**Background**

A firm rents packing equipment to food and household-goods packers for their seasonal peaks. It needs a palletizing cell: a robot arm that stacks cartons on pallets, with the conveyors that bring the cartons and carry the pallets. Each cell moves several times a year, is set up by hired crews and gets knocked about. Between seasons the arm is let for other handling work.

**Goals**

- Stack 800 cartons an hour. A carton is 360 x 540 x 240 mm and weighs up to 15 kg.
- Build at least 1.2 m of cartons on a pallet 1,100 mm square and 150 mm high, without overhang.
- Arm: 175 kg at the tool flange and 3.05 m reach, with the tool free to take any attitude.
- Carry loaded pallets of 10 kN. Four pallets must be able to move or wait independently.
- Hold the pallet within 5 mm sideways while it is loaded.
- After a stop or a power cut the arm stays where it is, and nothing on the conveyors keeps pushing.
- If the arm is driven past its range, only a cheap part may need replacing.

**Constraints**

- Neighbouring lines fix the heights: cartons run at 1,300 mm and pallets at 680 mm.
- Tools fit a flange to ISO 9409-1-160.
- No conveyor section is longer than 3.6 m. The whole cell weighs at most 4 t.
- Sites give 400 V three-phase and air at 6 bar.
- Indoors, 5 to 40 °C, cardboard dust, two shifts a day.
- 150 cells a year, at a works cost of at most €120,000 each.
- The control cabinet and the safety fence are supplied separately.

## Design

**1. Lift a whole layer**

At 800 cartons an hour, lifting one at a time leaves 4.5 s for each trip there and back. Six cartons make a layer 1,080 mm square, which leaves 27 s. Six cartons weigh 90 kg and the gripper about 65 kg (estimate), so 155 kg hangs on a flange rated for 175 kg. The layer leaves 10 mm of pallet free on each side.

**2. Six axes on a low pedestal**

A four-axis linkage arm keeps its tool level with fewer motors, but it can't tilt the tool for other rental work. I take six axes. With the lower arm at its 85° limit and the forearm stretched, the wrist centre reaches 320 + 1,131 + 1,604 = 3,055 mm. The pedestal is 320 mm high. The fifth layer puts the wrist centre 2,382 mm from axis 2, and the arm spans 2,739 mm.

**3. Springs carry half the lower arm's load**

At full reach the payload alone asks 175 x 9.81 x 2.735 = 4.7 kN m of axis 2. With the arm's own weight I estimate 11.7 kN m.

- A motor alone would need 11,700 / (0.85 x 248) = 56 N m at stall, against 38 N m for the chosen 6 kW motor.
- A counterweight 0.5 m behind the axis would weigh about 1.3 t.
- Three nested springs pull 42 kN at 85°, on a lever of 149 mm: 6.3 kN m.

The springs win. They stand in a swinging housing, and leaning the arm either way draws the rod out and compresses them.

**4. Torque, axis by axis**

Continuous torque is stall torque x ratio x 0.85. Peak is 2.5 times that.

| Axis | Needed | Continuous / peak |
|---|---|---|
| 1 | 5.7 kN m to bring the payload to 100°/s in 0.5 s (1,630 kg m² x 3.5 rad/s²), plus the arm | 5.8 / 14.5 kN m |
| 2 | 6.4 kN m after the springs, which help less before full lean (estimate, tool down) | 8.0 / 20.0 kN m |
| 3 | 4.7 kN m (estimate), 2.75 of it payload | 5.95 / 14.9 kN m |
| 4 | 175 kg up to 0.72 m off axis | 1.25 / 3.1 kN m |
| 5 | 0.94 kN m with 175 kg at 0.55 m | 1.24 / 3.1 kN m |
| 6 | 175 kg up to 0.35 m off axis | 0.61 / 1.5 kN m |

Axes 1, 2, 3, 5 and 6 use bought cycloidal reducers with their own main bearings. Axis 4 must leave its middle free for cables. Three spur stages (105:1) therefore turn a hollow shaft of 70 mm bore from a motor beside it. Its two taper roller bearings stand 385 mm apart, so 4.7 kN m loads each with about 12 kN, besides the direct weight. The price is play: an estimated 6 arcmin at most, or 0.9 mm up and down at the gripper's edge.

**5. Cast iron for the arm, aluminium for the wrist housing**

Base, frame, lower arm, balancer housing, elbow housing, forearm and tilt housing are sand-cast ductile iron. Aluminium in the same sections would bend more than twice as far. The wrist housing and its covers are A356, because their weight acts at the end of the forearm. At 150 a year and €120,000 a cell, sand patterns pay and metal moulds don't. The castings have mostly 1.5° of draft, and 3 or 4 mm of stock on most machined faces.

**6. Stops that bend first**

Axes 1 to 3 end on pressed-in 42CrMo4 posts with rubber buffers. Axis 2 loads its post most: 20.0 kN m / 0.245 m = 82 kN at the drive's peak. On a 40 mm lever that bends the 40 mm post with about 520 MPa. Stretched out with the tool pointing outward, the weight of arm and payload adds up to 6.3 kN m beyond the springs: 107 kN and 680 MPa. Quenched and tempered 42CrMo4 yields at 650 or 750 MPa, depending on the bar's size, so a sufficient strength must be specified before release. A crash at full speed bends the post, which is then renewed.

**7. Foam and vacuum**

Clamps would need room between cartons. A foam face with 256 cells of 30 mm needs none. At 0.2 bar the 40 cells over a corner carton hold 40 x 707 mm² x 0.02 N/mm² = 565 N, against its 147 N. A 1.2 mm hole feeds each cell, so an uncovered cell leaks little. The pad floats 8 mm on four sprung guides.

**8. Rows, then a layer**

Three cartons close up against a rising blade. A comb between the rollers pushes the row onto the table, where two rows meet a second blade. A second comb squares them sideways.

One motor for a whole bed would keep driving under waiting cartons. Nine zones, each with a 48 V motor roller, stop separately. A row skidding at a blade asks 45 x 9.81 x 0.35 x 0.024 = 3.7 N m, and the roller gives 5.4.

Empty pallets pass under the table's outrigger with 980 − 830 = 150 mm to spare. Table and loading place therefore lie close together.

**9. Four pallet modules**

Each 3,250 mm module has two chains and its own 0.55 kW gear motor. At a friction of 0.2, a 10 kN pallet asks 2.0 kN. The motor gives 120 / 0.0547 = 2.2 kN continuously. Two plates leave the pallet 2 mm a side. A damped stopper takes its 20 J (1,020 kg at 0.2 m/s).

**10. Cables and air**

The harness rises through hollow axis 1 and runs inside the lower arm. It passes the elbow in a free loop and goes through the hollow shaft to the wrist. Motor 6's leads coil like clock springs under a cover, so axis 5 bends them without twisting them. The motors and photocells of each conveyor section unplug at one connector. One exhaust valve vents every conveyor cylinder.

**Making**

- Castings: sand-cast, milled; seats that centre gears or bearings are bored or turned.
- Gears: 16MnCr5, turned, hobbed, case-hardened, bores and seats ground. The teeth stay unground, so they are hobbed thinner by the expected growth.
- Shafts, posts, rings: turned or sawn, ground where they run.
- Conveyor channels, rails and plates: S235 (combs and blades S355), cut by laser and folded where needed, without press tools.
- Legs, beams and pedestal: sawn tube and channel, welded. The pedestal's seat is milled after welding.
- Gripper: welded aluminium; the foam is cut on a steel-rule die.
- Bought: motors, reducers, bearings, seals, rollers, chains, cylinders, valves, ejector.

**Assembly and service**

1. Weld, mill and paint the frames.
2. Bolt reducer 1 into the base, fit the connector plate, and bolt the frame on from below.
3. Add reducer 2, motors 1 and 2, and the lower arm with reducer 3.
4. Close the balancer in a press and fit it. A screw through its lid holds the springs for later removal.
5. Add the elbow, extender and bench-built wrist. Bolt the arm to the pedestal.
6. Take the connector plate off again to thread the harness, refit it, close the covers, fill with oil, and set the zeros with a gauge in the reamed holes.
7. Fit the gripper. Set up and level the pallet modules with their chains, then the roller conveyors.

Rollers lift out on sprung pins; the motor rollers have a nut to undo first. Wear strips unscrew, and jack screws tighten the chains.

**Check against the brief**

- 800 cartons an hour: to be tested. A row needs 1,080 / 220 = 4.9 s to arrive, out of 13.5 s.
- 15 kg cartons: 3.8 times held by calculation. Leakage on real cartons is to be tested.
- 1.2 m stack: met for reach, with five layers.
- No overhang: 10 mm margin a side; placing is to be tested.
- 175 kg: met by calculation with the tool down. Not shown with it pointing outward: 0.94 kN m more brings axis 2 to 7.3 of its 8.0 kN m and axis 3 to 5.6 of 5.95, on estimated weights that must first be worked out.
- 3.05 m: met, 3,055 mm.
- Any tool attitude: missed within 180 − 130 = 50° of straight back along the forearm, where axis 5 ends. The buyer has to be asked whether rental work needs this; if it does, the wrist must be redesigned to tilt further. To be checked again with the stops on axes 4 to 6.
- 10 kN pallets: not shown on clean strips, missed on dusty ones. The margin is under 10 %, on an assumed friction and without the chains' own drag, and dirty strips would use it up. Cardboard dust will settle there, so the gear motors must be stronger before the pallet modules are released: the pull on dusty strips has to be measured to size them, and the stopper checked against their higher peak.
- Four independent pallets: met, with a motor to each module.
- Pallet within 5 mm: missed if the pallet is over 0.5 mm narrow, otherwise to be tested. It has 2 mm a side between the plates, but its front end stands 418 mm beyond them and can swing out by about 4.5 mm, or 5 mm with that 0.5. The plates must be lengthened toward the front end.
- Holding after a stop: met. Brake 2 holds 55 x 248 = 13.6 kN m against 7.3, brake 3 36 x 250 = 9.0 against 5.6, and brakes 4 to 6 at least 1.3 times their loads; the conveyors' air is vented and their motors are cut off.
- Driven past its range: to be tested on axes 1 to 3, where the arm's weight can add to the drive's push and a crash bends the post; missed on axes 4 to 6, which only the controller limits. Before the arm is released, these three need cheap mechanical stops too that hold the drives' peak and the load's weight together. They may cost some range, but must leave axes 4 and 6 a full turn.
- Heights: met, 1,300 and 680 mm.
- Flange: met, for tools that centre in its 100 mm bore and for tools that centre on its 200 mm rim. A rim of 190 mm would pass between the fork's cheeks, which stand 192 mm apart, but would be 10 mm too small for ISO 9409-1-160. The full rim has to stay outside the cheeks, and does: at 130° of tilt its back edge is 143.5 mm from axis 5, measured square to the cheek's edge, and that edge is at 139.9 mm. This leaves 3.6 mm. Beyond about 131.5° the rim would strike, so axis 5's stop must act before that.
- Sections up to 3.6 m: met, 3.25 m.
- 4 t: estimated at 3.2 to 3.6 t, to be weighed.
- 400 V: met, by 400 V servo and gear motors. 6 bar: not shown; the air that ejector and cylinders use is still to be calculated.
- Moves by hired crews, and knocks: to be tested in a trial move, once the legs and rails have been calculated for a knock.
- Heat, dust and two shifts: to be tested. At full speed under load the motors run in their overload range, so their mean heating over the 27 s cycle has to be worked out.
- €120,000 at 150 cells a year: not costed; the parts need pricing at that volume. Sand castings, bought reducers and folded sheet serve it.

Three of these changes are not in the model yet: it still has the 0.55 kW pallet gear motors and the short centring plates, and lacks mechanical stops on axes 4 to 6.

The first balancer, elbow and wrist castings are sectioned, because their thick corners may hide shrinkage.

design.py (build123d, millimetres) builds the pieces and their assembly, and ends with product, the parts list, where each made piece names the folder of its shop programs. Its other words: bodies: what moves as one, the first standing still; joins: how the copies of a body hold; joints: a tree, each at 0 in the pose drawn; stops: copies that meet at the end of a range; loops: pins that close a linkage; couples: gears, screws, belts and cables; springs: their two ends; cables: drawn only; order: each copy with the way it comes from, and how far; show: about six seconds of the product at work; stands: false if it is held, hung or bolted down; mounted: what a wall, door or bench holds; carries: the load of its use; yearly: how many are made in a year; spec: the ratings, loads, sizes and flows of such a product; drives: what moves each axis; tools: tool points with their payload. Part 1 of 7:

FILE: design.py
"""Palletizing cell: a six-axis arm of 175 kg and 3.05 m on its pedestal, a layer gripper, roller conveyors and a pallet conveyor."""

import math
from collections import defaultdict, namedtuple
from functools import cache

from build123d import *


# ---------------------------------------------------------------- sizes
# Every link is drawn with x forward, y along the horizontal axes and z up, from its own joint.

# Skeleton
PEDESTAL_H = 320
SHOULDER_X, SHOULDER_Z = 320, 780
LOWER_ARM, ELBOW_OFFSET, FOREARM, WRIST = 1135, 200, 1592, 200
POSE = {1: -3, 2: -8.5, 3: 17, 4: 0, 5: 81.5, 6: -3}
RANGE = {1: (-170, 170), 2: (-65, 85), 3: (-180, 70), 4: (-300, 300), 5: (-130, 130), 6: (-360, 360)}
SPEED = {1: 100, 2: 90, 3: 90, 4: 170, 5: 120, 6: 190}
REDUCTION = {1: 180, 2: 248, 3: 250, 5: 45, 6: 95}
INPUT_GEAR = {1: 135, 2: 181, 3: 160, 6: 62}  # from the motor's face

# Foundry and machine shop
DRAFT, STOCK, LEAD_IN = 1.5, 4, 0.8
PLAY, PILOT_PLAY = 0.04, 0.15  # off the diameter of a bored pilot, and of a large milled one
REDUCER_PLAY = 0.03  # off the reducers' pilots that centre an input gear, which then runs within 0.035, or a second bearing
SNUG, TIGHT, SHRUNK, DRIVEN = 0.012, 0.03, 0.04, 0.08  # interference: ground bearing seats; bored ones; hubs, posts, rod guide; thin sleeves
SLOT_PLAY, SLOT_TRAVEL = 0.03, 1  # a dowel that only clocks a piece stands in a slot that points at the first dowel or the pilot: its room across and along
SQUEEZE = 0.2  # of O-rings and gaskets
RECESS = 5  # depth of a pilot's recess
PITCH = {3: 0.5, 4: 0.7, 5: 0.8, 6: 1, 8: 1.25, 10: 1.5, 12: 1.75, 16: 2, 20: 2.5}
CLEAR = {3: 3.4, 4: 4.5, 5: 5.5, 6: 6.6, 8: 9, 10: 11, 12: 13.5, 16: 17.5, 20: 22}
HEAD = {3: 5.5, 4: 7, 5: 8.5, 6: 10, 8: 13, 10: 16, 12: 18, 16: 24, 20: 30}
KEY = {3: 2.5, 4: 3, 5: 4, 6: 5, 8: 6, 10: 8, 12: 10, 16: 14, 20: 17}
CORD = 3  # O-rings lie in face grooves
EDGE_BREAK = 0.3  # the cut edges of sheet and plate are dressed by this much before they are bent or coated; drawn square
# Screws are class 12.9 with thread locker. Flange sealant closes both gear covers, both end faces of the hollow shaft
# and the bolt holes that open into oil

# Servo motors: power at 3000 rpm, the torque that they hold at stall without end, and their brake's
Motor = namedtuple("Motor", "side corner length flange pilot circle screw shaft reach kw torque brake kg")
MOTOR_180 = Motor(180, 230, 280, 18, 114.3, 200, 12, 35, 79, 6, 38, 55, 27)
MOTOR_150 = Motor(150, 196, 255, 14, 130, 165, 10, 28, 60, 5, 28, 36, 20)
MOTOR_130 = Motor(130, 165, 196, 12, 110, 145, 8, 24, 25, 2, 9.5, 12, 9)
MOTOR_110 = Motor(110, 148, 280, 12, 95, 130, 8, 17, 26, 3, 14, 16, 11)
MOTOR_100 = Motor(100, 135, 186, 10, 80, 115, 8, 19, 40, 1.6, 7.6, 9, 6)
EFFICIENCY, OVERLOAD = 0.85, 2.5

# Hard stops of axes 1 to 3: a post with a buffer sleeve, met just beyond the range. They hold the drives' peak torque;
# a crash at full speed bends the post, which is then renewed
Stop = namedtuple("Stop", "radius d head length sunk buffer")
STOP_1, STOP_3 = Stop(288, 40, 40, 115, 55, (39.5, 52, 55)), Stop(194, 40, 32, 67, 44, (31.5, 44, 22))
STOP_2 = STOP_1._replace(radius=245)
STOP_2_ANGLE, STOP_BOSS_R, STOP_EAR_R, OVERRUN = 225, 45, 272, 1
# Two lugs are cast on the lower arm under axis 3; the 280 kN that bend the post shear a lug with 90 MPa
ELBOW_LUG_R, ELBOW_LUG_H, ELBOW_LUG_ARC = (178, 216), 20, 25
GAUGE_D = 5  # at an axis's zero, a two-pin gauge drops into a hole in each of its links

# Base and axis 1
BASE_R, BASE_H, BASE_SKIRT, BASE_RIBS, BASE_FLOOR = 322, 200, 125, 28, 14
FOOT_W, FOOT_H = 630, 30
FEET_X = ((160, 340), (-380, -215))
FOOT_RIBS, FOOT_RIB_T = ((178, 302), (-224, 236)), 16  # x of each pair, and how far out their tops reach
BASE_HOLES = ((215, 280), (300, 275), (-255, 275), (-335, 275))
BASE_DOWEL = (300, 205)
BOX_X, BOX_W, BOX_H = (-559, -385), 516, 205
PANEL_X, PANEL_Z, PANEL_W, PANEL_H, PANEL_T = -548, 100, 450, 166, 4
LIFTING_HOLES, BASE_EARTH_AT = ((258, 238), (-335, 225)), (-526, 175, 148)
RING_1, PILOT_1, CARRIER_1, HOLLOW_1 = 490, 400, 380, 110
RING_1_TOP, CARRIER_1_Z, CENTRE_GEAR, SLEEVE_TOP = 262, 115, 260, 297

# Frame and axis 2
FRAME_R, FRAME_Z, DECK_Z = 255, 267, 410
MOTOR_1_Y = 150
TOWER_R, TOWER_Y, MOTOR_2_Y = 168, (-20, 100), 32
WEB_Y = (-48, 52)
FRAME_WINDOW = (200, 510, 90)  # x, z and diameter of the harness's way out
CRADLE_X, CRADLE_Z = (-335, -45), (335, 405)
FLANGE_2, PILOT_2, CARRIER_2 = 390, 325, 290

# Lower arm and axis 3
ARM_PARTING, HUB_2_Y, HUB_2_R = -187, -145, 197
HUB_3_Y, HUB_3_R, CAP_Y = -166, 172, -306
ARM_WALL = 14
ARM_ROWS = (  # z, rear and front x, inner and outer y, outer corner radius
    (40, -110, 165, -152, -199, 8), (190, -112, 180, -156, -248, 35), (330, -110, 185, -168, -305, 50), (470, -116, 186, -170, -326, 55),
    (640, -128, 183, -170, -328, 55), (870, -145, 176, -170, -320, 55), (1100, -160, 164, -172, -300, 55))
ARM_WINDOWS, ARM_WINDOW_X, ARM_WINDOW_D = (430, 850), 25, 90
FLANGE_3, PILOT_3, CARRIER_3, CAP_D, CAP_BORE = 335, 280, 236, 262, 226

# Balancer
TRUNNION_X, TRUNNION_Z, BALANCER_Y = -330, 612, -215
CRANK_R, CRANK_D, TRUNNION_HALF = 150, 50, 165
TRUNNION_CORE_R, TRUNNION_CORE_L = 14, 36
BALANCER_R, BALANCER_WALL, BALANCER_X, BALANCER_FLANGE, LID_T = 150, 10, (-285, 335), 172, 15
SPRING_SEAT_X, PISTON_X, PISTON_T, SPRING_STEP = 280, -273, 25, 10
ROD_GUIDE_D, ROD_GUIDE_L, ROD_GUIDE_BORE, ROD_GUIDE_COLLAR = 65, 225, 48, 5  # it has a bush at each end
ROD_D, EYE_R, EYE_T, EYE_NECK = 45, 60, 50, 95
ROD_PLAY = 0.09  # the guide closes by 0.02 as it is pressed in
BRACKET_X, BRACKET_T = -225, 25
Spring = namedtuple("Spring", "wire outer coils fitted preload hand", defaults=("right",))
# The three shot-peened springs pull with 19 kN when the lower arm is upright and 42 kN at 85 degrees.
# Each is centred on a step at both ends, and the middle one is left-handed, so that no coil rides into its neighbour.
OUTER_SPRING = Spring(30, 264, 8, SPRING_SEAT_X - PISTON_X - PISTON_T, 110)
MIDDLE_SPRING = Spring(22, 198, 11.5, OUTER_SPRING.fitted - 2 * SPRING_STEP, 160, "left")
INNER_SPRING = Spring(18, 148, 14.5, MIDDLE_SPRING.fitted - 2 * SPRING_STEP, 115)

# Elbow housing and axis 4, from the point of axis 4 over axis 3
BARREL_R, BARREL_X = 120, 235
ELBOW_HUB_R, ELBOW_HUB_Y, MOTOR_3_Y = 137, -140, -92
CASE_FRONT, CASE_FLOOR, CASE_RIM, COVER_FLOOR, COVER_BACK = -178, -200, -235, -300, -326
CASE_LOBES = ((0, 0, 160), (243, -94, 44), (243, 22, 44), (0, 100, 92))  # y, z, radius
CASE_WALL = 8
MOTOR_4_AT = (228, -48)
Stage = namedtuple("Stage", "module pinion wheel x width")
FIRST, SECOND, FINAL = Stage(1.25, 17, 89, -204, 14), Stage(2, 17, 68, -266, 28), Stage(3, 17, 85, -224, 34)
FINAL_PINION_ANGLE, BACKLASH = 6, 0.02  # degrees above the y axis; modules off each tooth
QUENCH_GROWTH = 0.001  # gears are drawn as hardened; their teeth are hobbed thinner by what they then gain, and not ground
SHAFT_D, SHAFT_TUBE, SHAFT_BORE, SHAFT_X, SHAFT_HUB, SOCKET = 120, 130, 70, (-210, 234), 140, 15
SHAFT_SEAT, SHAFT_SEAT_L = 120.02, 46  # k6, for the taper bearings

# Forearm
TUBE_R, TUBE_WALL_X, TUBE_END, COLLAR_R = 100, 262, 660, 110
TUBE_PAD_X, TUBE_BOSS = (335, 455), (543, 88, 15)
EXTENDER_R, EXTENDER_END, NECK_R, FLANGE_T = 74, 1040, 101, 25
FOREARM_BORE, FOREARM_PILOT = 124, 145

# Wrist, from its centre
CHEEK_R, FAR_CHEEK_R, CHEEK_Y, FORK_HALF, THROAT_X = 143, 112, 122, 96, -192
WRIST_TAIL = (-395, 42, 41)  # x, z and radius of the teardrop's rear corners
NECK_PAD_X, NECK_PAD_Z, NECK_PAD_HALF = (-540, -440), 108, 42
COVER_RING, COVER_PIPS = (-135, 45), ((-222, 32, 12), (-288, -11, 15))  # on the gear cover: x and radius; x, y and radius
GEAR_COVER_H, CABLE_COVER_H = 28, 24
# The leads of motor 6 are gripped in a sleeve that turns with the tilt housing, inside the hollow journal
LEAD_SEAT, LEAD_BORE, LEAD_SLEEVE_L, LEAD_GRIP_Z, LEAD_GRIP_T, LEAD_HOLES = 33, 28, 43, 4, 12, ((6, 9), (-6, 6))
MOTOR_5_Y, WRIST_MODULE, WRIST_PINION, WRIST_WHEEL, WRIST_GEAR_Y, WRIST_GEAR_W = 100, 2, 25, 85, 125, 14
FLANGE_5, PILOT_5, CARRIER_5, SUNK_5 = 216, 176, 160, 14
TILT_Y, TILT_TAIL, TILT_HALF, NOSE_R, NOSE_X = (-92, 66), -100, 72, 92, 152
PILOT_6, CARRIER_6, MOTOR_6_X, CARRIER_6_X = 140, 124, 98, 170
TOOL_D, TOOL_PILOT, TOOL_CIRCLE = 200, 100, 160  # the face is ISO 9409-1-160-11-M12; at 130 degrees of tilt its rim clears the fork's cheeks by 3.6

# Bearings, bushes and seals: bore, outside, width
B_32924, B_22210, B_6010, B_6005, B_NJ205, B_NJ203 = (120, 165, 29), (50, 90, 28), (50, 80, 16), (25, 47, 12), (25, 52, 15), (17, 40, 12)
NJ_RINGS, NJ_PLAY = {B_NJ205: (31.5, 34.7, 43.3), B_NJ203: (22.1, 25, 32.4)}, 0.04  # inner raceway, its rib, and the outer ring's ribs
TRUNNION_RING = (45, 49.86, 25)  # pressed on, it grows to 49.93 and runs in its bush with 0.07 of play
TRUNNION_BUSH, ROD_BUSH, PRELOAD_SHIM, IDLER_SHIM = (50, 55, 25), (45, 50, 50), (120, 150, 1), (25, 31, 5)
FRONT_SEAL, REAR_SEAL, TOOTHED_WASHER = (140, 170, 12), (70, 90, 10), (6.4, 11, 0.7)
CIRCLIP, CIRCLIP_GROOVE_W = (41, 49.5, 1.75), 1.85  # DIN 472, 47
CLAMP_D, CLAMP_T, SHOULDER_BUNDLE, ARM_BUNDLE, WRIST_BUNDLE, GRIPPER_BUNDLE = 100, 12, 26, 33, 25, 18  # harness clamps, and what each grips
SEALING_RING, PLUG = {16: (16, 20, 1.5), 10: (10, 13.5, 1)}, {16: (21, 12, 1.5), 10: (14, 8, 1)}  # DIN 7603; DIN 908: collar, length, pitch
HOLDER_H, LOW_HOLDER_H, HOLDER_W, HOLDER_STUD = 75, 26, 26, 16  # a harness holder, from its seat to the bundle's middle
# The harness passes the lower arm in front of the elbow, in the sector that the arm never sweeps
CAP_HOLDER_R, WEB_HOLDER_AT = 85, (142, -140)
HARNESS_ARM_AT, HARNESS_ARM_W, HARNESS_ARM_REACH = (195, -136, -28), 40, 112
TRUNK_CLAMP, TRUNK_CLAMP_X, TRUNK_BUNDLE = (30, 110, 92), -370, 48  # in the base
NECK_SUNK = RECESS + CLAMP_T - 1.5  # the extender's pilot squeezes the rim of a harness clamp in the wrist's neck
EYE_BOLT_L = 20.5  # DIN 580 M12

# Boards on the connector plate: width, height, place along the plate
MEASURING_BOARD, RELEASE_BOARD = (140, 90, -120), (110, 50, 140)
BOARD_T, STANDOFF_H, BUTTON_PITCH, PLUG_PITCH = 1.6, 10, 18, 20

# Pedestal
TOP_W, TOP_L, TOP_T, PEDESTAL_Y = 960, 1000, 28, 20
TOP_PLATE_T, TOP_SEAT_W = 30, 680  # the seat is faced to TOP_T after welding
PEDESTAL_FEET, PEDESTAL_FOOT, PEDESTAL_FOOT_T, PEDESTAL_LEG_W, SPLAY = 810, 205, 12, 140, 7

# Gripper, down from the tool flange
CARTON = (360, 540, 240)
PAD, FOAM_T, VALVE_T, GASKET_T, WALL_H, WALL_T, ROOF_T = 1080, 20, 3, 1.5, 50, 15, 4
BAR, BAR_TOP, RUNNER_H, RUNNER_X, RUNNER_L = 40, -5, 40, 335, 900
CROSS_BARS = (115, 205, 290)
ADAPTER_W, ADAPTER_T = 260, 25
GUIDE_Y, GUIDE_D, GUIDE_BORE, GUIDE_L, FLOAT = 425, 16, 16.5, 70, 8
PORT_PITCH, PORTS, PORT_D, CELL_D, FOAM_RELIEF = 60, 16, 1.2, 30, 11
FLOAT_SPRING = Spring(3, 28, 3, GUIDE_L - RUNNER_H, 4)
EJECTOR_AT, VALVE_BOX_AT, RELIEF_AT, PORT_SEAL = (430, -55), (-420, -150), (270, -195), 50

# Roller conveyors
ROLLER_TOP, ROLLER_D, ROLLER_HEAD, AXLE_D = 1300, 48, 42, 12
ZONES = {"Transfer": (0, 9, 18), "Turner": (0,), "Infeed": (0,), "Table": (0, 10, 18, 25)}
ROLLER_TORQUE, ROLLER_SPEED = 5.4, 530
CHANNEL_Z, CHANNEL_H, CHANNEL_W, CHANNEL_T = 1160, 138, 40, 3
NEAR_WEB_Y, FLANGE_HOLE = -4200, 23
POST_H, GUIDE_Z, GUIDE_H, GUIDE_ROD = 130, 1388, 60, 16
LEG_INSET, LEG_FOOT, BRACE_Z, HEAD_PLATE_T, SOLE_T = 30, 100, 290, 10, 20
RAKE = 18  # of the far legs
ROW_S, ROW_STROKE, ROW_COMB_Y = 785, 650, 58  # the row pusher
PUSHER_S, PUSHER_STROKE, COMB_Y, COMB_T = 1240, 80, 56, 6
HOOD_L, HOOD_W, HOOD_H, HOOD_T = 450, 230, 175, 2

# Blade stops for the row and the layer; they lie sunk behind a roller of their track
BLADE_L, BLADE_T, BLADE_Z, BLADE_STROKE = 800, 6, (-120, -10), 50
ROW_STOP_ROLLER, LAYER_STOP_ROLLER = 1, 24
SWITCH, SWITCH_LUG = (18, 10, 8), (10, 10, 2)  # every air cylinder has a switch at each end of its stroke

# The pallet stop is a damped stopper cylinder. Its shock absorber takes a 10 kN pallet's 20 J and the chains' drag in 25 of stroke,
# with 4 kN, as much as the drive's peak pull; the two bearers then bear 40 MPa
STOPPER, STOPPER_FLANGE, STOPPER_HEAD, STOPPER_ROD, STOPPER_STROKE = (90, 90, 190), (130, 130, 16), (110, 120, 40), 50, 50
STOPPER_PLATE_T, STOPPER_BEARERS = 15, 220

# Pallet conveyor
MODULE, MODULES, PALLET_END, PALLET_Y, STRAND = 3250, 4, 2380, -1545, 495
CHAIN_TOP, CHAIN_T, CHAIN_W, WHEEL_R, IDLER_END = 680, 12, 31, 48, 64  # ISO 606 08B-2
CHAIN_PITCH, CHAIN_ROLLER, CHAIN_ROWS, CHAIN_INNER_W, CHAIN_GAP = 12.7, 8.51, 13.92, 7.75, 36  # its connecting link is 34.9 wide
SPROCKET_TEETH, SPROCKET_TIP, TOOTH_W = 27, 114, 7
STRIP_T, TAKE_UP = 8, 20  # wear strip; slots of the snub wheels
BEAM_W, BEAM_H, BEAM_END, STAND_X, STAND_FOOT = 60, 110, 120, 170, 60
DRIVE_X, DRIVE_Z, IDLER_CHEEK_T, DRIVE_PLATE_T, HEXAGON = 390, 410, 8, 12, 30
RUNG_Z, STRINGER_Z = (240, 490, 630), 285
# Each chain's drive is shut in by its drive plate, a cheek inside and a tray round both; the shaft runs in two sleeves
DRIVE_FOOT, DRIVE_SHOULDER, DRIVE_TOP, GUARD_CHEEK_T, GUARD_TRAY_T, SLEEVE_W = (100, -75), (185, 90), 170, 3, 2, 50
PALLET, PALLET_X = (1100, 1100, 150), -1668
CENTRING_X, CENTRING_L, CENTRING_T, PALLET_PLAY = -1800, 900, 8, 2  # the plates that centre it
ARRIVING = ((1205, -3745), (1990, -3720), (2710, -3785))  # cartons on the rollers

# ---------------------------------------------------------------- places and patterns
WAYS = {"+X": (1, 0, 0), "-X": (-1, 0, 0), "+Y": (0, 1, 0), "-Y": (0, -1, 0), "+Z": (0, 0, 1), "-Z": (0, 0, -1)}
SIDES = (-1, 1)
GLAND = (1 - SQUEEZE) * CORD
UP, DOWN = (Align.CENTER, Align.CENTER, Align.MIN), (Align.CENTER, Align.CENTER, Align.MAX)


def facing(way, x=0, y=0, z=0):
    """A place whose z axis points along way."""
    return Location(Plane((x, y, z), x_dir=(0, 1, 0) if "X" in way else (1, 0, 0), z_dir=WAYS[way]))


def polar(radius, angle, u=0, v=0):
    return u + radius * math.cos(math.radians(angle)), v + radius * math.sin(math.radians(angle))


def bearing_of(a, b):
    """The direction from a to b, in degrees."""
    return math.degrees(math.atan2(b[1] - a[1], b[0] - a[0]))


def at_angles(place, circle, angles):
    return [place * Pos(*polar(circle / 2, a)) for a in angles]


def bolt_circle(place, circle, count, start=0):
    return at_angles(place, circle, [start + 360 * k / count for k in range(count)])


def grid(place, width, height):
    return [place * Pos(u * width / 2, v * height / 2) for u in SIDES for v in SIDES]


def raised(places, height):
    return [p * Pos(0, 0, height) for p in places]


def flipped(places, height=0):
    return [p * Pos(0, 0, height) * Rot(180, 0, 0) for p in places]


def on(link, places):
    return [link * p for p in places]


def on_rim(radius, angle, y, x=0, z=0):
    """A place that points outward from a circle about the y axis; the angle counts from x toward z."""
    return Pos(x, y, z) * Rot(0, 90 - angle, 0) * Pos(0, 0, radius)


def stop_margin(stop):
    """Degrees from a post's middle, at the end of the range, to the face that it would meet."""
    return math.degrees(math.asin(stop.buffer[1] / 2 / stop.radius)) + OVERRUN


def centres(stage):
    return stage.module * (stage.pinion + stage.wheel) / 2


BASE = Pos(0, 0, PEDESTAL_H) * Rot(0, 0, -90)
FRAME = BASE * Rot(0, 0, POSE[1])
ARM = FRAME * Pos(SHOULDER_X, 0, SHOULDER_Z) * Rot(0, POSE[2], 0)
ELBOW = ARM * Pos(0, 0, LOWER_ARM) * Rot(0, POSE[3], 0) * Pos(0, 0, ELBOW_OFFSET)
TUBE = ELBOW * Rot(POSE[4], 0, 0)
FORK = TUBE * Pos(FOREARM, 0, 0)
TILT = FORK * Rot(0, POSE[5], 0)
TOOL = TILT * Rot(POSE[6], 0, 0) * facing("-X", WRIST)  # z points into the flange

# The crank pin points at the trunnions when the lower arm is upright
CRANK = polar(CRANK_R, bearing_of((SHOULDER_X, SHOULDER_Z), (TRUNNION_X, TRUNNION_Z)))
CRANK_NOW = polar(CRANK_R, bearing_of((0, 0), CRANK) - POSE[2], SHOULDER_X, SHOULDER_Z)
EYE_X = math.dist(CRANK_NOW, (TRUNNION_X, TRUNNION_Z))
BALANCER = FRAME * Pos(TRUNNION_X, BALANCER_Y, TRUNNION_Z) * Rot(0, -bearing_of((TRUNNION_X, TRUNNION_Z), CRANK_NOW), 0)
ROD_X = PISTON_X + PISTON_T
ROD_LENGTH = EYE_X - EYE_NECK + RECESS - ROD_X

# Shafts of the axis 4 and axis 5 gear trains
FINAL_AT = polar(centres(FINAL), FINAL_PINION_ANGLE)
SPAN_4 = math.dist(FINAL_AT, MOTOR_4_AT)
SPREAD_4 = math.degrees(math.acos((centres(SECOND) ** 2 + SPAN_4 ** 2 - centres(FIRST) ** 2) / (2 * centres(SECOND) * SPAN_4)))
SECOND_AT = polar(centres(SECOND), bearing_of(FINAL_AT, MOTOR_4_AT) - SPREAD_4, *FINAL_AT)
IDLER_X = -WRIST_MODULE * WRIST_WHEEL
MOTOR_5_X = IDLER_X - WRIST_MODULE * (WRIST_WHEEL + WRIST_PINION) / 2


# ---------------------------------------------------------------- sketches and solids that recur
def outline(*corners):
    """A polygon of corners (u, v), or (u, v, radius) where it is rounded."""
    if sum(a[0] * b[1] - a[1] * b[0] for a, b in zip(corners, corners[1:] + corners[:1])) < 0:
        corners = corners[::-1]
    turns = []
    for before, corner, after in zip(corners[-1:] + corners, corners, corners[1:] + corners[:1]):
        at = Vector(corner[:2])
        if len(corner) == 2:
            turns.append([at])
            continue
        a, b, radius = (Vector(before[:2]) - at).normalized(), (Vector(after[:2]) - at).normalized(), corner[2]
        half = math.acos(a.dot(b)) / 2
        leg, crown = radius / math.tan(half), radius / math.sin(half) - radius
        turns.append([at + a * leg, at + (a + b).normalized() * crown, at + b * leg])
    with BuildSketch() as sketch:
        with BuildLine():
            for turn, following in zip(turns, turns[1:] + turns[:1]):
                if len(turn) == 3:
                    ThreePointArc(*turn)
                Line(turn[-1], following[0])
        make_face()
    return sketch.sketch


def oblong(u0, u1, v0, v1, radius):
    return outline((u0, v0, radius), (u1, v0, radius), (u1, v1, radius), (u0, v1, radius))


def hull(circles, inset=0):
    """A band drawn tight round circles (u, v, radius), given counterclockwise."""
    circles = [(u, v, r - inset) for u, v, r in circles]
    pairs = list(zip(circles, circles[1:] + circles[:1]))
    normals = [bearing_of(a, b) - math.degrees(math.acos((a[2] - b[2]) / math.dist(a[:2], b[:2]))) for a, b in pairs]
    with BuildSketch() as sketch:
        with BuildLine():
            for (a, b), before, after in zip(pairs, normals[-1:] + normals, normals):
                ThreePointArc(*(polar(a[2], before + (after - before) % 360 * k / 2, *a[:2]) for k in range(3)))
                Line(polar(a[2], after, *a[:2]), polar(b[2], after, *b[:2]))
        make_face()
    return sketch.sketch


def disc(radius, u=0, v=0):
    with BuildSketch() as sketch:
        with Locations((u, v)):
            Circle(radius)
    return sketch.sketch


def sector(radii, middle, half, u=0, v=0):
    """Part of a ring, from half degrees before middle to half after it."""
    with BuildSketch() as sketch:
        with BuildLine():
            for radius, way in zip(radii[::-1], (1, -1)):
                ThreePointArc(*(polar(radius, middle + way * s * half, u, v) for s in (-1, 0, 1)))
                Line(*(polar(r, middle + way * half, u, v) for r in radii[::-way]))
        make_face()
    return sketch.sketch


@cache
def teeth(module, count):
    """An involute spur gear of 20 degrees with a tooth on the u axis."""
    pitch = module * count / 2
    base, root, tip = pitch * math.cos(math.radians(20)), pitch - 1.25 * module, pitch + module

    def half(r):
        involute = lambda a: math.tan(a) - a
        return math.degrees((math.pi / 2 - BACKLASH) / count + involute(math.radians(20)) - involute(math.acos(min(base / r, 1))))

    low = max(base, root)
    flank = [low + (tip - low) * f for f in (0, 0.1, 0.3, 0.6, 1)]
    with BuildSketch() as sketch:
        with BuildLine():
            for k in range(count):
                middle = 360 * k / count
                for s in SIDES:
                    Spline(*(polar(r, middle + s * half(r)) for r in flank))
                    if base > root:
                        Line(polar(root, middle + s * half(root)), polar(base, middle + s * half(base)))
                ThreePointArc(*(polar(tip, middle + s * half(tip)) for s in (-1, 0, 1)))
                Line(polar(root, middle + half(root)), polar(root, middle + 360 / count - half(root)))
        make_face()
    return sketch.sketch


def turned(*corners, at=Location()):
    """A solid of revolution about the z axis of at, from corners (radius, z)."""
    with BuildPart() as p:
        revolve(Plane.XZ * outline(*corners), Axis.Z)
    return at * p.part


def drafted(sketch, y0, y1, edge=0, draft=DRAFT):
    """A sketch in x and z, drawn from y0 to y1 with draft, its far edge rounded."""
    with BuildPart() as p:
        extrude(Plane.XZ.offset(-y0) * sketch, y0 - y1, taper=draft)
        if edge:
            fillet(p.edges().group_by(Axis.Y)[-1 if y1 > y0 else 0], edge)
    return p.part


def upright(sketch, z0, z1, edge=0, draft=DRAFT):
    """A sketch in x and y, drawn up from z0 to z1 with draft, its top edge rounded."""
    with BuildPart() as p:
        extrude(Plane.XY.offset(z0) * sketch, z1 - z0, taper=draft)
        if edge:
            fillet(p.edges().group_by(Axis.Z)[-1], edge)
    return p.part


def slab(sketch, way, low, high):
    """A sketch drawn from low to high along +X or +Z; both ends swell toward the parting at y = 0, for draft."""
    with BuildPart() as p:
        extrude(Plane(facing(way)).offset(low - 20) * sketch, high - low + 40)
        half = max(p.part.bounding_box().max.Y, -p.part.bounding_box().min.Y) + 1
        swell = half * math.tan(math.radians(1.2))
        lens = outline((low, -half), (high, -half), (high + swell, 0), (high, half), (low, half), (low - swell, 0))
        extrude((Plane.XY if way == "+X" else Plane.ZY) * lens, 1000, both=True, mode=Mode.INTERSECT)
    return p.part


def screw_pocket(radius, height):
    """A cast pocket for a screw's head, open toward its x axis."""
    return upright(hull([(0, 0, radius), (2 * radius, 0, 2 * radius)]), 0, height, draft=-2)


def ring(bore, outside, width, z=0):
    return turned((bore / 2, z), (outside / 2, z), (outside / 2, z + width), (bore / 2, z + width))


def groove(bore, z, way):
    """The face groove of an O-ring, going in from z along way (1 or -1)."""
    return ring(bore - 1, bore + 2 * CORD + 1.4, way * GLAND, z)


# ---------------------------------------------------------------- machined features
# at: places on the finished face, z pointing out of the metal.
Faced = namedtuple("Faced", "name at d inner stock", defaults=(0, STOCK + 2))  # a round face; inside inner there is no metal
Flat = namedtuple("Flat", "name at width height radius stock")  # an oblong face
Seat = namedtuple("Seat", "name at d depth inner lead", defaults=(0, LEAD_IN))  # a bore with a flat floor and a lead-in
Spigot = namedtuple("Spigot", "name at d height outer")  # stands on its shoulder, which is cleared out to outer
Back = namedtuple("Back", "name at d inner stock inside")  # a face turned away from the tool, reached through the bore or round the rim
Tapped = namedtuple("Tapped", "name at size depth through pitch", defaults=(False, None))
Drilled = namedtuple("Drilled", "name at d depth countersink", defaults=(0,))
Reamed = namedtuple("Reamed", "name at d depth")
DowelSlot = namedtuple("DowelSlot", "name at d depth")  # for a dowel of diameter d; it lies along the x axis of its place
Gauge = namedtuple("Gauge", "name at d depth")  # reamed in a jig, down to a twist drill's point
Spotface = namedtuple("Spotface", "name at d height")
MOUTH, REAM_STOCK = 1.5, 0.25  # holes start this far above their face; a reamer's share of the diameter
POINT, TWIST_POINT = math.tan(math.radians(20)), math.tan(math.radians(31))  # drill points of 140 and 118 degrees, by radius


def thread_pitch(cut):
    return cut.pitch or PITCH[cut.size]


def drill_of(cut):
    """Diameter and full depth of the drill that opens a hole."""
    if isinstance(cut, Tapped):
        return cut.size - thread_pitch(cut), cut.depth + 2 * thread_pitch(cut)
    return (cut.d - REAM_STOCK, cut.depth + 1) if isinstance(cut, (Reamed, Gauge)) else (cut.d, cut.depth)


def swarf(cut):
    """The metal that one feature takes away."""
    if isinstance(cut, Flat):
        return upright(oblong(-cut.width / 2, cut.width / 2, -cut.height / 2, cut.height / 2, cut.radius), 0, cut.stock, draft=0)
    if isinstance(cut, DowelSlot):
        with BuildPart() as p:
            with BuildSketch():
                SlotCenterToCenter(SLOT_TRAVEL, cut.d + SLOT_PLAY)
            extrude(amount=-cut.depth)
        return p.part
    r = (cut.size if isinstance(cut, Tapped) else cut.d) / 2
    if isinstance(cut, Faced):
        return ring(0, cut.d, cut.stock)
    if isinstance(cut, Spotface):
        return ring(0, cut.d, cut.height)
    if isinstance(cut, Back):
        return ring(cut.inner, cut.d, -cut.stock)
    if isinstance(cut, Seat):
        mouth = ((r, -cut.lead), (r + cut.lead, 0)) if cut.lead else ((r, 0),)
        return turned((0, -cut.depth), (r, -cut.depth), *mouth, (0, 0))
    if isinstance(cut, Spigot):
        return turned((r, 0), (cut.outer / 2, 0), (cut.outer / 2, cut.height), (r - LEAD_IN, cut.height), (r, cut.height - LEAD_IN))
    if isinstance(cut, Gauge):
        return turned((0, -cut.depth - r * TWIST_POINT), (r, -cut.depth), (r, MOUTH), (0, MOUTH))
    d, depth = drill_of(cut)
    step = () if isinstance(cut, Drilled) else ((d / 2, -cut.depth), (r, -cut.depth))
    if isinstance(cut, Drilled) and cut.countersink:
        r = cut.countersink / 2
        step = (d / 2, d / 2 - r), (r, 0)
    return turned((0, -depth - d / 2 * POINT), (d / 2, -depth), *step, (r, MOUTH), (0, MOUTH))


def machine(cuts):
    """Cuts a table of features into the part that is being built."""
    for cut in cuts:
        tool = swarf(cut)
        add([place * tool for place in cut.at], mode=Mode.SUBTRACT)


def plate(sketch, thickness, cuts=()):
    with BuildPart() as p:
        extrude(sketch, thickness, dir=(0, 0, 1))
        machine(cuts)
    return p.part


def bolted(name, seats, size, grip, sunk=0, from_joint=False):
    """Clearance holes under the seats of screw heads, counterbored by sunk; drilled from the seats or from the joint face."""
    holes = [Drilled(name + " holes", flipped(seats, -grip) if from_joint else seats, CLEAR[size], grip + 1)]
    return [Spotface(name + " seats", seats, HEAD[size] + 2, sunk)] + holes if sunk else holes


def oil_ports(places, size, depth):
    return [Spotface("oil plug seats", places, PLUG[size][0] + 3, 4), Tapped("oil plugs", places, size, depth, True, PLUG[size][2])]


def gauge_holes(*places):
    return [Gauge("gauge holes", places, GAUGE_D, GAUGE_D)]


def female(places, size, depth, pitch=None):
    """The tapped holes of a bought unit."""
    return [{"male": False, "d": size, "pitch": pitch or PITCH[size], "from": list(p.position), "to": list((p * Pos(0, 0, -depth)).position)} for p in places]


def male(size, z0, z1, pitch=None):
    return [{"male": True, "d": size, "pitch": pitch or PITCH[size], "from": [0, 0, z0], "to": [0, 0, z1]}]


# ---------------------------------------------------------------- base
ALONG_X = facing("+X")
BASE_TOP = facing("+Z", z=BASE_H)
BASE_BOLTS = [Pos(x, s * y, FOOT_H) for x, y in BASE_HOLES for s in SIDES]
BASE_DOWELS = [facing("-Z", BASE_DOWEL[0], s * BASE_DOWEL[1]) for s in SIDES]
CASE_1_SCREWS = bolt_circle(BASE_TOP, 450, 16)
PANEL_FACE, BASE_EARTH = facing("-X", PANEL_X, 0, PANEL_Z), facing("-X", *BASE_EARTH_AT) * Rot(0, 0, 180)
PANEL = PANEL_FACE * Pos(0, 0, (1 - SQUEEZE) * GASKET_T)
PANEL_SCREWS = [Pos(u * 190, v * 74) for u in (-1, 0, 1) for v in SIDES]
BASE_STOP = facing("+Z", -STOP_1.radius, 0, BASE_H)
TRUNK_CLAMP_AT, TRUNK_CLAMP_THREADS = Pos(TRUNK_CLAMP_X, 0, BASE_FLOOR), [facing("-Z", 0, s * 42) for s in SIDES]
TRUNK_CLAMP_GRIP = 5
TRUNK_CLAMP_SCREWS = on(TRUNK_CLAMP_AT, raised(TRUNK_CLAMP_THREADS, TRUNK_CLAMP_GRIP))
BASE_GAUGE = gauge_holes(on_rim(BASE_R - 3, 0, 0, z=80))
BASE_CUTS = [
    Flat("sole", [facing("-Z", -110)], 980, 720, 50, STOCK),
    Reamed("locating hole", BASE_DOWELS[:1], 20, FOOT_H + 6),
    DowelSlot("locating slot", [BASE_DOWELS[1] * Rot(0, 0, 90)], 20, FOOT_H + 6),
    Faced("reducer face", [BASE_TOP], 2 * (STOP_1.radius + STOP_BOSS_R) + 6, PILOT_1 - 10, STOCK),
    Seat("reducer pilot", [BASE_TOP], PILOT_1, 42, PILOT_1 - 2 * STOCK),
    Tapped("reducer screws", CASE_1_SCREWS, 12, 26),
    Seat("stop post", [BASE_STOP], STOP_1.d, STOP_1.sunk),
    Tapped("lifting eyes", [facing("-Z", x, s * y) for x, y in LIFTING_HOLES for s in SIDES], 20, FOOT_H + STOCK, True),
    Spotface("foot seats", BASE_BOLTS, 40, 5),
    *bolted("foot", BASE_BOLTS, 20, FOOT_H, from_joint=True),
    *bolted("trunk clamp screw", TRUNK_CLAMP_SCREWS, 8, TRUNK_CLAMP_GRIP, BASE_FLOOR - TRUNK_CLAMP_GRIP + 1),
    Flat("connector face", [PANEL_FACE], PANEL_W + 6, PANEL_H + 6, 20, 12),
    Tapped("connector plate screws", on(PANEL_FACE, PANEL_SCREWS), 6, 12),
    Spotface("earth seat", [BASE_EARTH], 28, STOCK + 1),
    Tapped("earth screw", [BASE_EARTH], 6, 12)]


def panel_window():
    return oblong(-205, 205, -64, 64, 12)


@cache
def base_form():
    top = BASE_H + STOCK
    with BuildPart() as p:
        add(turned((0, -STOCK), (BASE_R, -STOCK), (BASE_R - 5, BASE_SKIRT, 10), (298, 178, 20), (252, top), (0, top)))
        with PolarLocations(302, BASE_RIBS):
            add(upright(oblong(-28, 36, -15, 15, 10), BASE_SKIRT + 8, top + 1, draft=-3), mode=Mode.SUBTRACT)
        for x0, x1 in FEET_X:
            add(upright(oblong(x0, x1, -FOOT_W / 2, FOOT_W / 2, 25), -STOCK, FOOT_H + STOCK, 5))
        add(upright(outline((-230, -275), (-170, -250), (-170, 250), (-230, 275)), -STOCK, FOOT_H - 3))  # blends the rear feet into the skirt
        for x, top_y in FOOT_RIBS:
            toe = FOOT_W / 2 - 10
            loft([Plane.XY.offset(z) * oblong(x - half, x + half, -y, y, 4)
                for z, y, half in ((FOOT_H - 6, toe, FOOT_RIB_T / 2), (BASE_SKIRT - 6, top_y, FOOT_RIB_T / 2 - 2.5))])
            add(upright(oblong(x - FOOT_RIB_T / 2 - 1, x + FOOT_RIB_T / 2 + 1, -toe - 1, toe + 1, 5), -STOCK, FOOT_H - 6))
        add(upright(oblong(BOX_X[1] - 30, -190, -190, 190, 20), -STOCK, BASE_H - 12, 8))
        add(upright(oblong(*BOX_X, -BOX_W / 2, BOX_W / 2, 14), -STOCK, BOX_H, 5))
        add(upright(disc(STOP_BOSS_R, -STOP_1.radius), BASE_SKIRT, top))
    return p.part


@cache
def base_room():
    """The hollow under the reducer and the cable way to the connector box"""
    bore = PILOT_1 / 2 - STOCK
    with BuildPart() as p:
        add(turned((0, -44), (300, -44), (303, -STOCK), (299, 94, 20), (234, 160, 10), (bore, 160), (bore, BASE_H + STOCK), (bore - 3, 244), (0, 244)))
        extrude(Plane.YZ.offset(-220) * oblong(-168, 168, BASE_FLOOR, 150, 15), -200)
        extrude(Plane.YZ.offset(BOX_X[1] - 18) * oblong(-238, 238, BASE_FLOOR, BOX_H - 15, 12), -124)
        extrude(Plane.YZ.offset(BOX_X[0] + 40) * Pos(0, PANEL_Z) * panel_window(), -60)
        add(upright(disc(36, -STOP_1.radius), BASE_H - STOP_1.sunk - 14, BASE_H - 30, draft=-6), mode=Mode.SUBTRACT)
        extrude(Plane(BASE_EARTH).offset(STOCK) * oblong(-12, 12, -12, 60, 11), -28, mode=Mode.SUBTRACT)
    return p.part


def make_base():
    with BuildPart() as p:
        add(base_form())
        add(base_room(), mode=Mode.SUBTRACT)
        machine(BASE_CUTS + BASE_GAUGE)
    return p.part


def stop_post_profile(stop):
    """A head that is thinner than the shank bends before the socket gives."""
    r, head = (stop.d + SHRUNK) / 2, (stop.head + SHRUNK) / 2
    step = ((r, stop.sunk), (head, stop.sunk)) if head < r else ()
    return (0, 0), (stop.d / 2 - 1, 0), (r, 3), *step, (head, stop.length - 3), (stop.head / 2 - 1, stop.length), (0, stop.length)


def stop_post(stop):
    with BuildPart() as p:
        add(turned(*stop_post_profile(stop)))
    return p.part


def make_stop_post():
    return stop_post(STOP_1)


def make_elbow_stop_post():
    return stop_post(STOP_3)


# ---------------------------------------------------------------- frame
FRAME_SOLE = facing("-Z", z=FRAME_Z)
CARRIER_1_BOLTS = bolt_circle(facing("-Z", z=FRAME_Z + RECESS), 320, 12, 15)
DECK = facing("+Z", 0, MOTOR_1_Y, DECK_Z)
TOWER_FACE = facing("-Y", SHOULDER_X, TOWER_Y[0], SHOULDER_Z)
CARRIER_2_AT = TOWER_FACE * Pos(0, 0, -RECESS)
CARRIER_2_BOLTS = bolt_circle(Location(), 245, 12)
MOTOR_2_FACE = facing("+Y", SHOULDER_X, MOTOR_2_Y, SHOULDER_Z)
INNER_TRUNNION = facing("-Y", TRUNNION_X, BALANCER_Y + TRUNNION_HALF, TRUNNION_Z)
CRADLE = facing("-Y", BRACKET_X, BALANCER_Y - TRUNNION_HALF, sum(CRADLE_Z) / 2)
FRAME_CLAMPS = [facing(way, FRAME_WINDOW[0], y, FRAME_WINDOW[1]) for way, y in (("-Y", WEB_Y[0] - 1), ("+Y", TOWER_Y[1] + 1))]
CLAMP_SUNK, FRAME_STOP = 9, facing("-Z", STOP_1.radius, 0, FRAME_Z + 2)
STOP_2_AT, STOP_2_Y = polar(STOP_2.radius, STOP_2_ANGLE, SHOULDER_X, SHOULDER_Z), ARM_PARTING + STOP_2.length - STOP_2.sunk
SHOULDER_STOP = facing("-Y", STOP_2_AT[0], STOP_2_Y, STOP_2_AT[1])
STOP_LUG_X = STOP_1.radius + STOP_BOSS_R
FRAME_GAUGE = gauge_holes(on_rim(STOP_LUG_X, 0, 10, z=290), on_rim(TOWER_R, -8, -10, SHOULDER_X, SHOULDER_Z))
BRACKET_SCREWS = [Pos(u, 0) for u in (-80, 0, 70, 150)]
BRACKET_DOWELS = [Pos(u, 0) for u in (-40, 110)]


def motor_screws(face, motor):
    return bolt_circle(face, motor.circle, 4, 45)


FRAME_CUTS = [
    Faced("axis 2 face", [TOWER_FACE], 2 * TOWER_R + 10, 100, STOCK),
    Seat("axis 2 pilot", [TOWER_FACE], CARRIER_2, RECESS, 100),
    Tapped("axis 2 bolts", on(CARRIER_2_AT, CARRIER_2_BOLTS), 16, 28),
    Faced("trunnion face", [INNER_TRUNNION], 110),
    Seat("trunnion bush", [INNER_TRUNNION], TRUNNION_BUSH[1], TRUNNION_BUSH[2]),
    Flat("cradle face", [CRADLE * Pos(sum(CRADLE_X) / 2 - BRACKET_X, 0)], 300, 100, 20, STOCK),
    Tapped("bracket screws", on(CRADLE, BRACKET_SCREWS), 20, 35),
    Reamed("bracket dowels", on(CRADLE, BRACKET_DOWELS), 16, 20),
    Faced("axis 2 stop boss", [SHOULDER_STOP], 2 * STOP_BOSS_R + 4),
    Seat("axis 2 stop post", [SHOULDER_STOP], STOP_2.d, STOP_2.sunk),
    Seat("harness clamps", FRAME_CLAMPS, CLAMP_D, CLAMP_SUNK, 80, 0),
    Faced("motor 2 face", [MOTOR_2_FACE], MOTOR_180.corner + 6, 100),
    Seat("motor 2 pilot", [MOTOR_2_FACE], MOTOR_180.pilot, 48, 106),
    Tapped("motor 2 screws", motor_screws(MOTOR_2_FACE, MOTOR_180), 12, 26),
    Faced("sole", [FRAME_SOLE], 2 * FRAME_R + 4, 90, STOCK),
    Seat("axis 1 pilot", [FRAME_SOLE], CARRIER_1, RECESS, 90),
    Seat("centre gear room", raised([FRAME_SOLE], -RECESS), CENTRE_GEAR + 10, SLEEVE_TOP - FRAME_Z - RECESS, 90, 0),
    Seat("pinion way, lower half", [facing("-Z", 0, MOTOR_1_Y, FRAME_Z + RECESS)], 54, 68, 0, 0),
    Faced("stop lug", [FRAME_STOP], 140),
    Seat("stop post", [FRAME_STOP], STOP_1.d, STOP_1.sunk),
    Tapped("axis 1 bolts", CARRIER_1_BOLTS, 16, 28),
    Flat("motor 1 face", [DECK], MOTOR_180.side + 6, MOTOR_180.side + 6, 20, 14),
    Seat("motor 1 pilot", [DECK], MOTOR_180.pilot, RECESS),
    Seat("pinion way, upper half", raised([DECK], -RECESS), 56, 67, 0, 0),
    Tapped("motor 1 screws", motor_screws(DECK, MOTOR_180), 12, 26)]


@cache
def frame_form():
    tower = hull([(SHOULDER_X, SHOULDER_Z, TOWER_R), (150, 380, 40), (185, 380, 40)])
    # The web takes in the stop boss, clears reducer 2, and its ridge runs on into the tower's solid ring
    web = outline((300, 560, 30), (190, 640, 60), (158, 698, 12), (-120, 640, 200), (TRUNNION_X - 56, TRUNNION_Z + 66, 55),
        (TRUNNION_X - 56, 545, 60), (-288, 430, 60), (-278, 324, 20), (225, 324, 12))
    with BuildPart() as p:
        add(slab(disc(FRAME_R + 5), "+Z", FRAME_Z - 15, DECK_Z + 2))
        add(turned((0, 240), (FRAME_R, 240), (FRAME_R, 385, 50), (FRAME_R - 45, 435), (0, 435)), mode=Mode.INTERSECT)
        add(drafted(oblong(-102, 102, 340, DECK_Z + 11, 14), 0, FRAME_R - 8, 5))
        add(drafted(tower, 0, TOWER_Y[1], 12))
        add(drafted(tower, 0, TOWER_Y[0] - STOCK))
        for y in WEB_Y:
            add(drafted(web, 0, y, 8))
        add(drafted(disc(46, TRUNNION_X, TRUNNION_Z), WEB_Y[0] + 10, INNER_TRUNNION.position.Y - STOCK))
        add(drafted(oblong(*CRADLE_X, *CRADLE_Z, 18), 0, CRADLE.position.Y - STOCK))
        for s in SIDES:  # the lug of the post that meets the base's buffer
            add(drafted(outline((240, FRAME_Z - 1), (STOP_LUG_X, FRAME_Z - 1, 6), (STOP_LUG_X, 332, 12), (240, 370)), 0, s * STOP_BOSS_R))
        add(drafted(disc(STOP_BOSS_R, *STOP_2_AT), -10, STOP_2_Y - STOCK))
        add(drafted(disc(142, SHOULDER_X, SHOULDER_Z), TOWER_Y[1] + 1, MOTOR_2_Y + STOCK, 10, 5), mode=Mode.SUBTRACT)
    return p.part

@cache
def frame_room():
    """The hollow of drum, web and tower with its openings"""
    x, z, d = FRAME_WINDOW
    with BuildPart() as p:
        add(turned((0, 314), (180, 314, 8), (190, 286, 8), (238, 286, 12), (238, 350, 20), (205, 390, 20), (0, 390)))
        add(upright(oblong(-42, 42, MOTOR_1_Y - 42, FRAME_R + 40, 40), FRAME_Z, DECK_Z, draft=0), mode=Mode.SUBTRACT)
        add([slab(disc(50), "+Z", 240, 320), upright(disc(24, 0, MOTOR_1_Y), 240, 355)])
        add(slab(disc(FRAME_R + 6), "+Z", 220, DECK_Z).split(Plane.YX.offset(STOCK - FRAME_Z)))
        extrude(Plane.XZ.offset(-WEB_Y[1] + 14) * outline((-190, 370), (190, 370), (255, 550, 20), (90, 620, 30), (-265, 620, 30), (-265, 440, 30)),
            WEB_Y[1] - WEB_Y[0] - 28)
        extrude(Plane.XZ.offset(-WEB_Y[1] + 14) * outline((-150, 455), (-150, 630, 8), (-371, 660, 40), (-371, 551, 45), (-288, 455, 20)), 52)
        extrude(Plane.XZ.offset(-TOWER_Y[1] + 14) * outline((128, 370), (190, 370), (330, 595, 12), (150, 640, 12)), TOWER_Y[1] - 8)
        for y in (TOWER_Y[1] + 50, WEB_Y[0] - 50):
            add(drafted(disc(d / 2, x, z), 0, y))
    return p.part


def frame_bore():
    return drafted(disc(53, SHOULDER_X, SHOULDER_Z), 0, 70) + drafted(disc(53, SHOULDER_X, SHOULDER_Z), 0, -60)


def make_frame():
    with BuildPart() as p:
        add(frame_form())
        add([frame_room(), frame_bore()], mode=Mode.SUBTRACT)
        machine(FRAME_CUTS + FRAME_GAUGE)
    return p.part


# ---------------------------------------------------------------- lower arm
HUB_2 = facing("+Y", y=HUB_2_Y)
HUB_3 = facing("+Y", 0, HUB_3_Y, LOWER_ARM)
CAP_AT = facing("-Y", 0, CAP_Y, LOWER_ARM)
CASE_2_CIRCLE, CASE_2_GRIP = 360, 28
CASE_2_SCREWS = bolt_circle(facing("-Y", y=HUB_2_Y - CASE_2_GRIP), CASE_2_CIRCLE, 16, 3)
CASE_3_SCREWS = bolt_circle(Location(), 308, 16)
CAP_SCREWS = bolt_circle(Location(), 248, 6)
CRANK_SHOULDER = facing("-Y", CRANK[0], BALANCER_Y + B_22210[2] / 2, CRANK[1])
CRANK_L = B_22210[2] - 1  # short of the bearing's ring, so that the washer clamps it
CRANK_END = CRANK_SHOULDER * Pos(0, 0, CRANK_L)
OIL_WAYS_2 = ((120, 10), (20, -120))  # filler and drain
ARM_PLUGS = [facing("-Y", x, ARM_PARTING + 3, z) for x, z in OIL_WAYS_2]
ARM_CLAMPS = [facing("-Y", ARM_WINDOW_X, y, z) for y, z in zip((-323, -321), ARM_WINDOWS)]
ELBOW_LUGS_HALF = 180 - (RANGE[3][1] - RANGE[3][0]) / 2 - stop_margin(STOP_3)
LOWER_ARM_GAUGE = gauge_holes(on_rim(HUB_2_R, -8, ARM_PARTING + 10), on_rim(HUB_3_R, 195, ARM_PARTING + 10, z=LOWER_ARM))
LOWER_ARM_CUTS = [
    Faced("axis 2 face", [HUB_2], 2 * HUB_2_R + 6),
    Seat("axis 2 pilot", [HUB_2], PILOT_2, 13),
    Faced("axis 3 face", [HUB_3], 2 * HUB_3_R + 1, PILOT_3 - 20),
    Seat("axis 3 pilot", [HUB_3], PILOT_3, 13, PILOT_3 - 10),
    Tapped("axis 3 screws", on(HUB_3, CASE_3_SCREWS), 12, 28),
    Tapped("equipment holes", grid(facing("+Y", 9, -170, 512), 166, 143), 12, ARM_WALL + 2, True),
    Faced("cap face", [CAP_AT], 2 * HUB_3_R, CAP_BORE - 20),
    Seat("cap O-ring", [CAP_AT], CAP_BORE + 2 * CORD + 2, GLAND, CAP_BORE - 12, 0),
    Seat("cap bore", raised([CAP_AT], -GLAND), CAP_BORE, 22, CAP_BORE - 12),
    Tapped("cap screws", on(CAP_AT, CAP_SCREWS), 6, 12),
    *[Seat("harness clamp", raised([at], 8), CLAMP_D, CLAMP_SUNK + 8, 80, 0) for at in ARM_CLAMPS],
    Flat("gate", [facing("-Y", y=ARM_PARTING + 28, z=-HUB_2_R - 7)], 100, 18, 9, 29),
    Faced("crank pin end", [CRANK_END], 80),
    Spigot("crank pin", [CRANK_SHOULDER], CRANK_D + TIGHT, CRANK_L, 86),
    *oil_ports(ARM_PLUGS, 16, 26),
    Tapped("crank screw", [CRANK_END], 12, 24),
    *bolted("axis 2 screw", [s for s in CASE_2_SCREWS if s.position.Z < 40], 12, CASE_2_GRIP, 16, True),
    *bolted("deep axis 2 screw", [s for s in CASE_2_SCREWS if s.position.Z >= 40], 12, CASE_2_GRIP, 80, True)]


def arm_beam(rows, wall=0):
    """The lower arm's beam, or the room inside it: rounded sections that are widest on the parting."""
    sections = []
    for z, x0, x1, inner, outer, radius in rows:
        lean, near, far = (inner - outer) * 0.08, max((inner - ARM_PARTING - wall) * 0.92, 8), radius - wall
        sections.append(Plane.XY.offset(z) * outline((x0 + wall, inner - wall, near), (x0 + wall + lean, outer + wall, far),
            (x1 - wall - lean, outer + wall, far), (x1 - wall, inner - wall, near)))
    with BuildPart() as p:
        loft(sections)
    return p.part


def stop_ear(end, way):
    """The hub's ear that meets the frame's post at one end of the range"""
    face, root = STOP_2_ANGLE + end + way * stop_margin(STOP_2), HUB_2_R - 20
    return outline(polar(root, face), (*polar(STOP_EAR_R, face), 6), (*polar(STOP_EAR_R, face + 7 * way), 12), polar(root, face + 30 * way))


def elbow_lug(side):
    """The lug that meets the elbow's post at one end of the range."""
    (inner, outer), face, heel = ELBOW_LUG_R, side * ELBOW_LUGS_HALF - 90, side * (ELBOW_LUGS_HALF - ELBOW_LUG_ARC) - 90
    corners = [(*polar(radius, angle, 0, LOWER_ARM), 4) for radius, angle in ((inner, face), (outer, face), (outer, heel), (inner, heel))]
    return drafted(outline(*corners), ARM_PARTING, HUB_3_Y + ELBOW_LUG_H)


@cache
def lower_arm_form():
    with BuildPart() as p:
        add(arm_beam(ARM_ROWS))
        add(drafted(disc(HUB_2_R), ARM_PARTING, HUB_2_Y + STOCK))
        add(drafted(disc(PILOT_2 / 2 - STOCK), HUB_2_Y + STOCK, HUB_2_Y - 10, 4), mode=Mode.SUBTRACT)
        add(turned((0, HUB_3_Y + STOCK), (HUB_3_R - 1, HUB_3_Y + STOCK), (HUB_3_R, ARM_PARTING), (HUB_3_R - 8, CAP_Y - STOCK, 30),
            (0, CAP_Y - STOCK), at=facing("+Y", z=LOWER_ARM) * Rot(0, 0, -90)))
        add(drafted(disc(31, *CRANK), ARM_PARTING + 5, CRANK_END.position.Y - STOCK))
        for end, way in zip(RANGE[2], SIDES):
            add(drafted(stop_ear(end, way), ARM_PARTING, HUB_2_Y - 2))
        add([elbow_lug(s) for s in SIDES])
        add(drafted(oblong(165, 188, 628, 682, 8), ARM_PARTING, -265, 5))  # the pad on the front runs on to the parting
    return p.part


@cache
def lower_arm_rooms():
    """The beam's hollow with its two cable windows, and the room of reducer 3"""
    with BuildPart() as beam:
        add(arm_beam([(100, -85, 115, -161, -215, 22), (190, -112, 180, -161, -248, 35), *ARM_ROWS[2:-1], (1035, -156, 168, -171, -307, 55)], ARM_WALL))
        add(drafted(disc(PILOT_3 / 2 + 24, 0, LOWER_ARM), HUB_3_Y, CAP_Y - 20, draft=0), mode=Mode.SUBTRACT)
        for z in ARM_WINDOWS:
            add(drafted(disc(ARM_WINDOW_D / 2 + 2, ARM_WINDOW_X, z), -260, -380))
    wide, narrow = PILOT_3 / 2 - STOCK, CAP_BORE / 2 - STOCK
    hub = turned((0, -120), (wide - 2, -120), (wide, ARM_PARTING), (wide + 10, -205, 10), (wide + 10, CAP_Y + 21, 20),
        (narrow, CAP_Y + 21), (narrow - 2, -350), (0, -350), at=facing("+Y", z=LOWER_ARM))
    return [beam.part, hub]


def make_lower_arm():
    with BuildPart() as p:
        add(lower_arm_form())
        add(lower_arm_rooms(), mode=Mode.SUBTRACT)
        machine(LOWER_ARM_CUTS + LOWER_ARM_GAUGE)
    return p.part


CAP_T = 10
CAP_PLUGS, CAP_HOLDER = [Pos(s * 60, s * 60, CAP_T) for s in SIDES], Pos(0, -CAP_HOLDER_R, CAP_T)
CAP_BOSS_R, CAP_BOSS_H = 100, 16
CAP_PROFILE = ((0, -CAP_BOSS_H), (CAP_BOSS_R, -CAP_BOSS_H), (CAP_BOSS_R, -6),
    (CAP_BORE / 2 - 1, -6), ((CAP_BORE - PILOT_PLAY) / 2, -5), ((CAP_BORE - PILOT_PLAY) / 2, 0),
    (CAP_D / 2, 0), (CAP_D / 2, CAP_T - 1), (CAP_D / 2 - 1, CAP_T), (0, CAP_T))
ELBOW_CAP_CUTS = [
    *bolted("screw", raised(CAP_SCREWS, CAP_T), 6, CAP_T),
    Tapped("oil plugs", CAP_PLUGS, 16, CAP_T + CAP_BOSS_H, True, PLUG[16][2]),
    Tapped("harness holder", [CAP_HOLDER], 10, HOLDER_STUD + 3)]


def make_elbow_cap():
    with BuildPart() as p:
        add(turned(*CAP_PROFILE))
        machine(ELBOW_CAP_CUTS)
    return p.part


# ---------------------------------------------------------------- balancer
LID_AT = facing("-X", BALANCER_X[0])
LID_SCREWS = bolt_circle(Location(), 316, 8, 22.5)
NOSE_AT, NOSE_L = facing("+X", BALANCER_X[1]), BALANCER_X[1] - SPRING_SEAT_X
TRUNNIONS = [facing(way, y=s * (TRUNNION_HALF - 0.3)) for way, s in (("+Y", 1), ("-Y", -1))]
LIFTING_EYE = facing("+Z", -15, 0, BALANCER_R + 6)
BALANCER_HOUSING_CUTS = [
    Faced("lid face", [LID_AT], 2 * BALANCER_FLANGE + 6, 260, 8),
    Tapped("lid screws", on(LID_AT, LID_SCREWS), 10, 35, True),
    Faced("nose", [NOSE_AT], 120, 0, 8),
    Seat("rod guide", [NOSE_AT], ROD_GUIDE_D, NOSE_L + 1, 40),
    *[cut for t in TRUNNIONS for cut in (Faced("trunnion end", raised([t], 24), 80), Spigot("trunnion", [t], TRUNNION_RING[0] + DRIVEN, 24, 90))],
    Faced("lifting eye's seat", [LIFTING_EYE], 56, 0, 8),
    Tapped("lifting eye", [LIFTING_EYE], 12, BALANCER_WALL + 7, True)]


@cache
def balancer_housing_form():
    rear, front = BALANCER_X
    with BuildPart() as p:
        add(turned((0, rear + 10), (BALANCER_R, rear + 10), (BALANCER_R, SPRING_SEAT_X + 14, 18),
            (40, SPRING_SEAT_X + 30), (0, SPRING_SEAT_X + 30), at=ALONG_X))
        add(slab(disc(BALANCER_FLANGE), "+X", rear - 2, rear + 30))
        add(slab(disc(BALANCER_R + 6), "+X", 130, 165))
        add(slab(disc(45), "+X", SPRING_SEAT_X + 15, front + 3))
        for s in SIDES:
            add(drafted(disc(38), s * 130, s * (TRUNNION_HALF + 24 + STOCK)))
            add(drafted(oblong(-70, 70, -55, 55, 25), s * 120, s * (BALANCER_R + 8), 6, 8))
            add(drafted(oblong(-34, 4, 135, LIFTING_EYE.position.Z + STOCK, 3), 0, s * 18))
    return p.part


@cache
def balancer_housing_room():
    bore = BALANCER_R - BALANCER_WALL
    with BuildPart() as p:
        add(slab(disc(bore), "+X", BALANCER_X[0] - 90, 0))
        add(turned((0, -20), (bore, -20), (bore, SPRING_SEAT_X, 6), (0, SPRING_SEAT_X), at=ALONG_X))
        add(slab(disc(20), "+X", 0, BALANCER_X[1] + 60))
        for s in SIDES:  # the trunnions' roots are cored out, so that they freeze with the wall
            add(drafted(disc(TRUNNION_CORE_R), s * (bore - 5), s * (bore + TRUNNION_CORE_L), 6, 5))
    return p.part
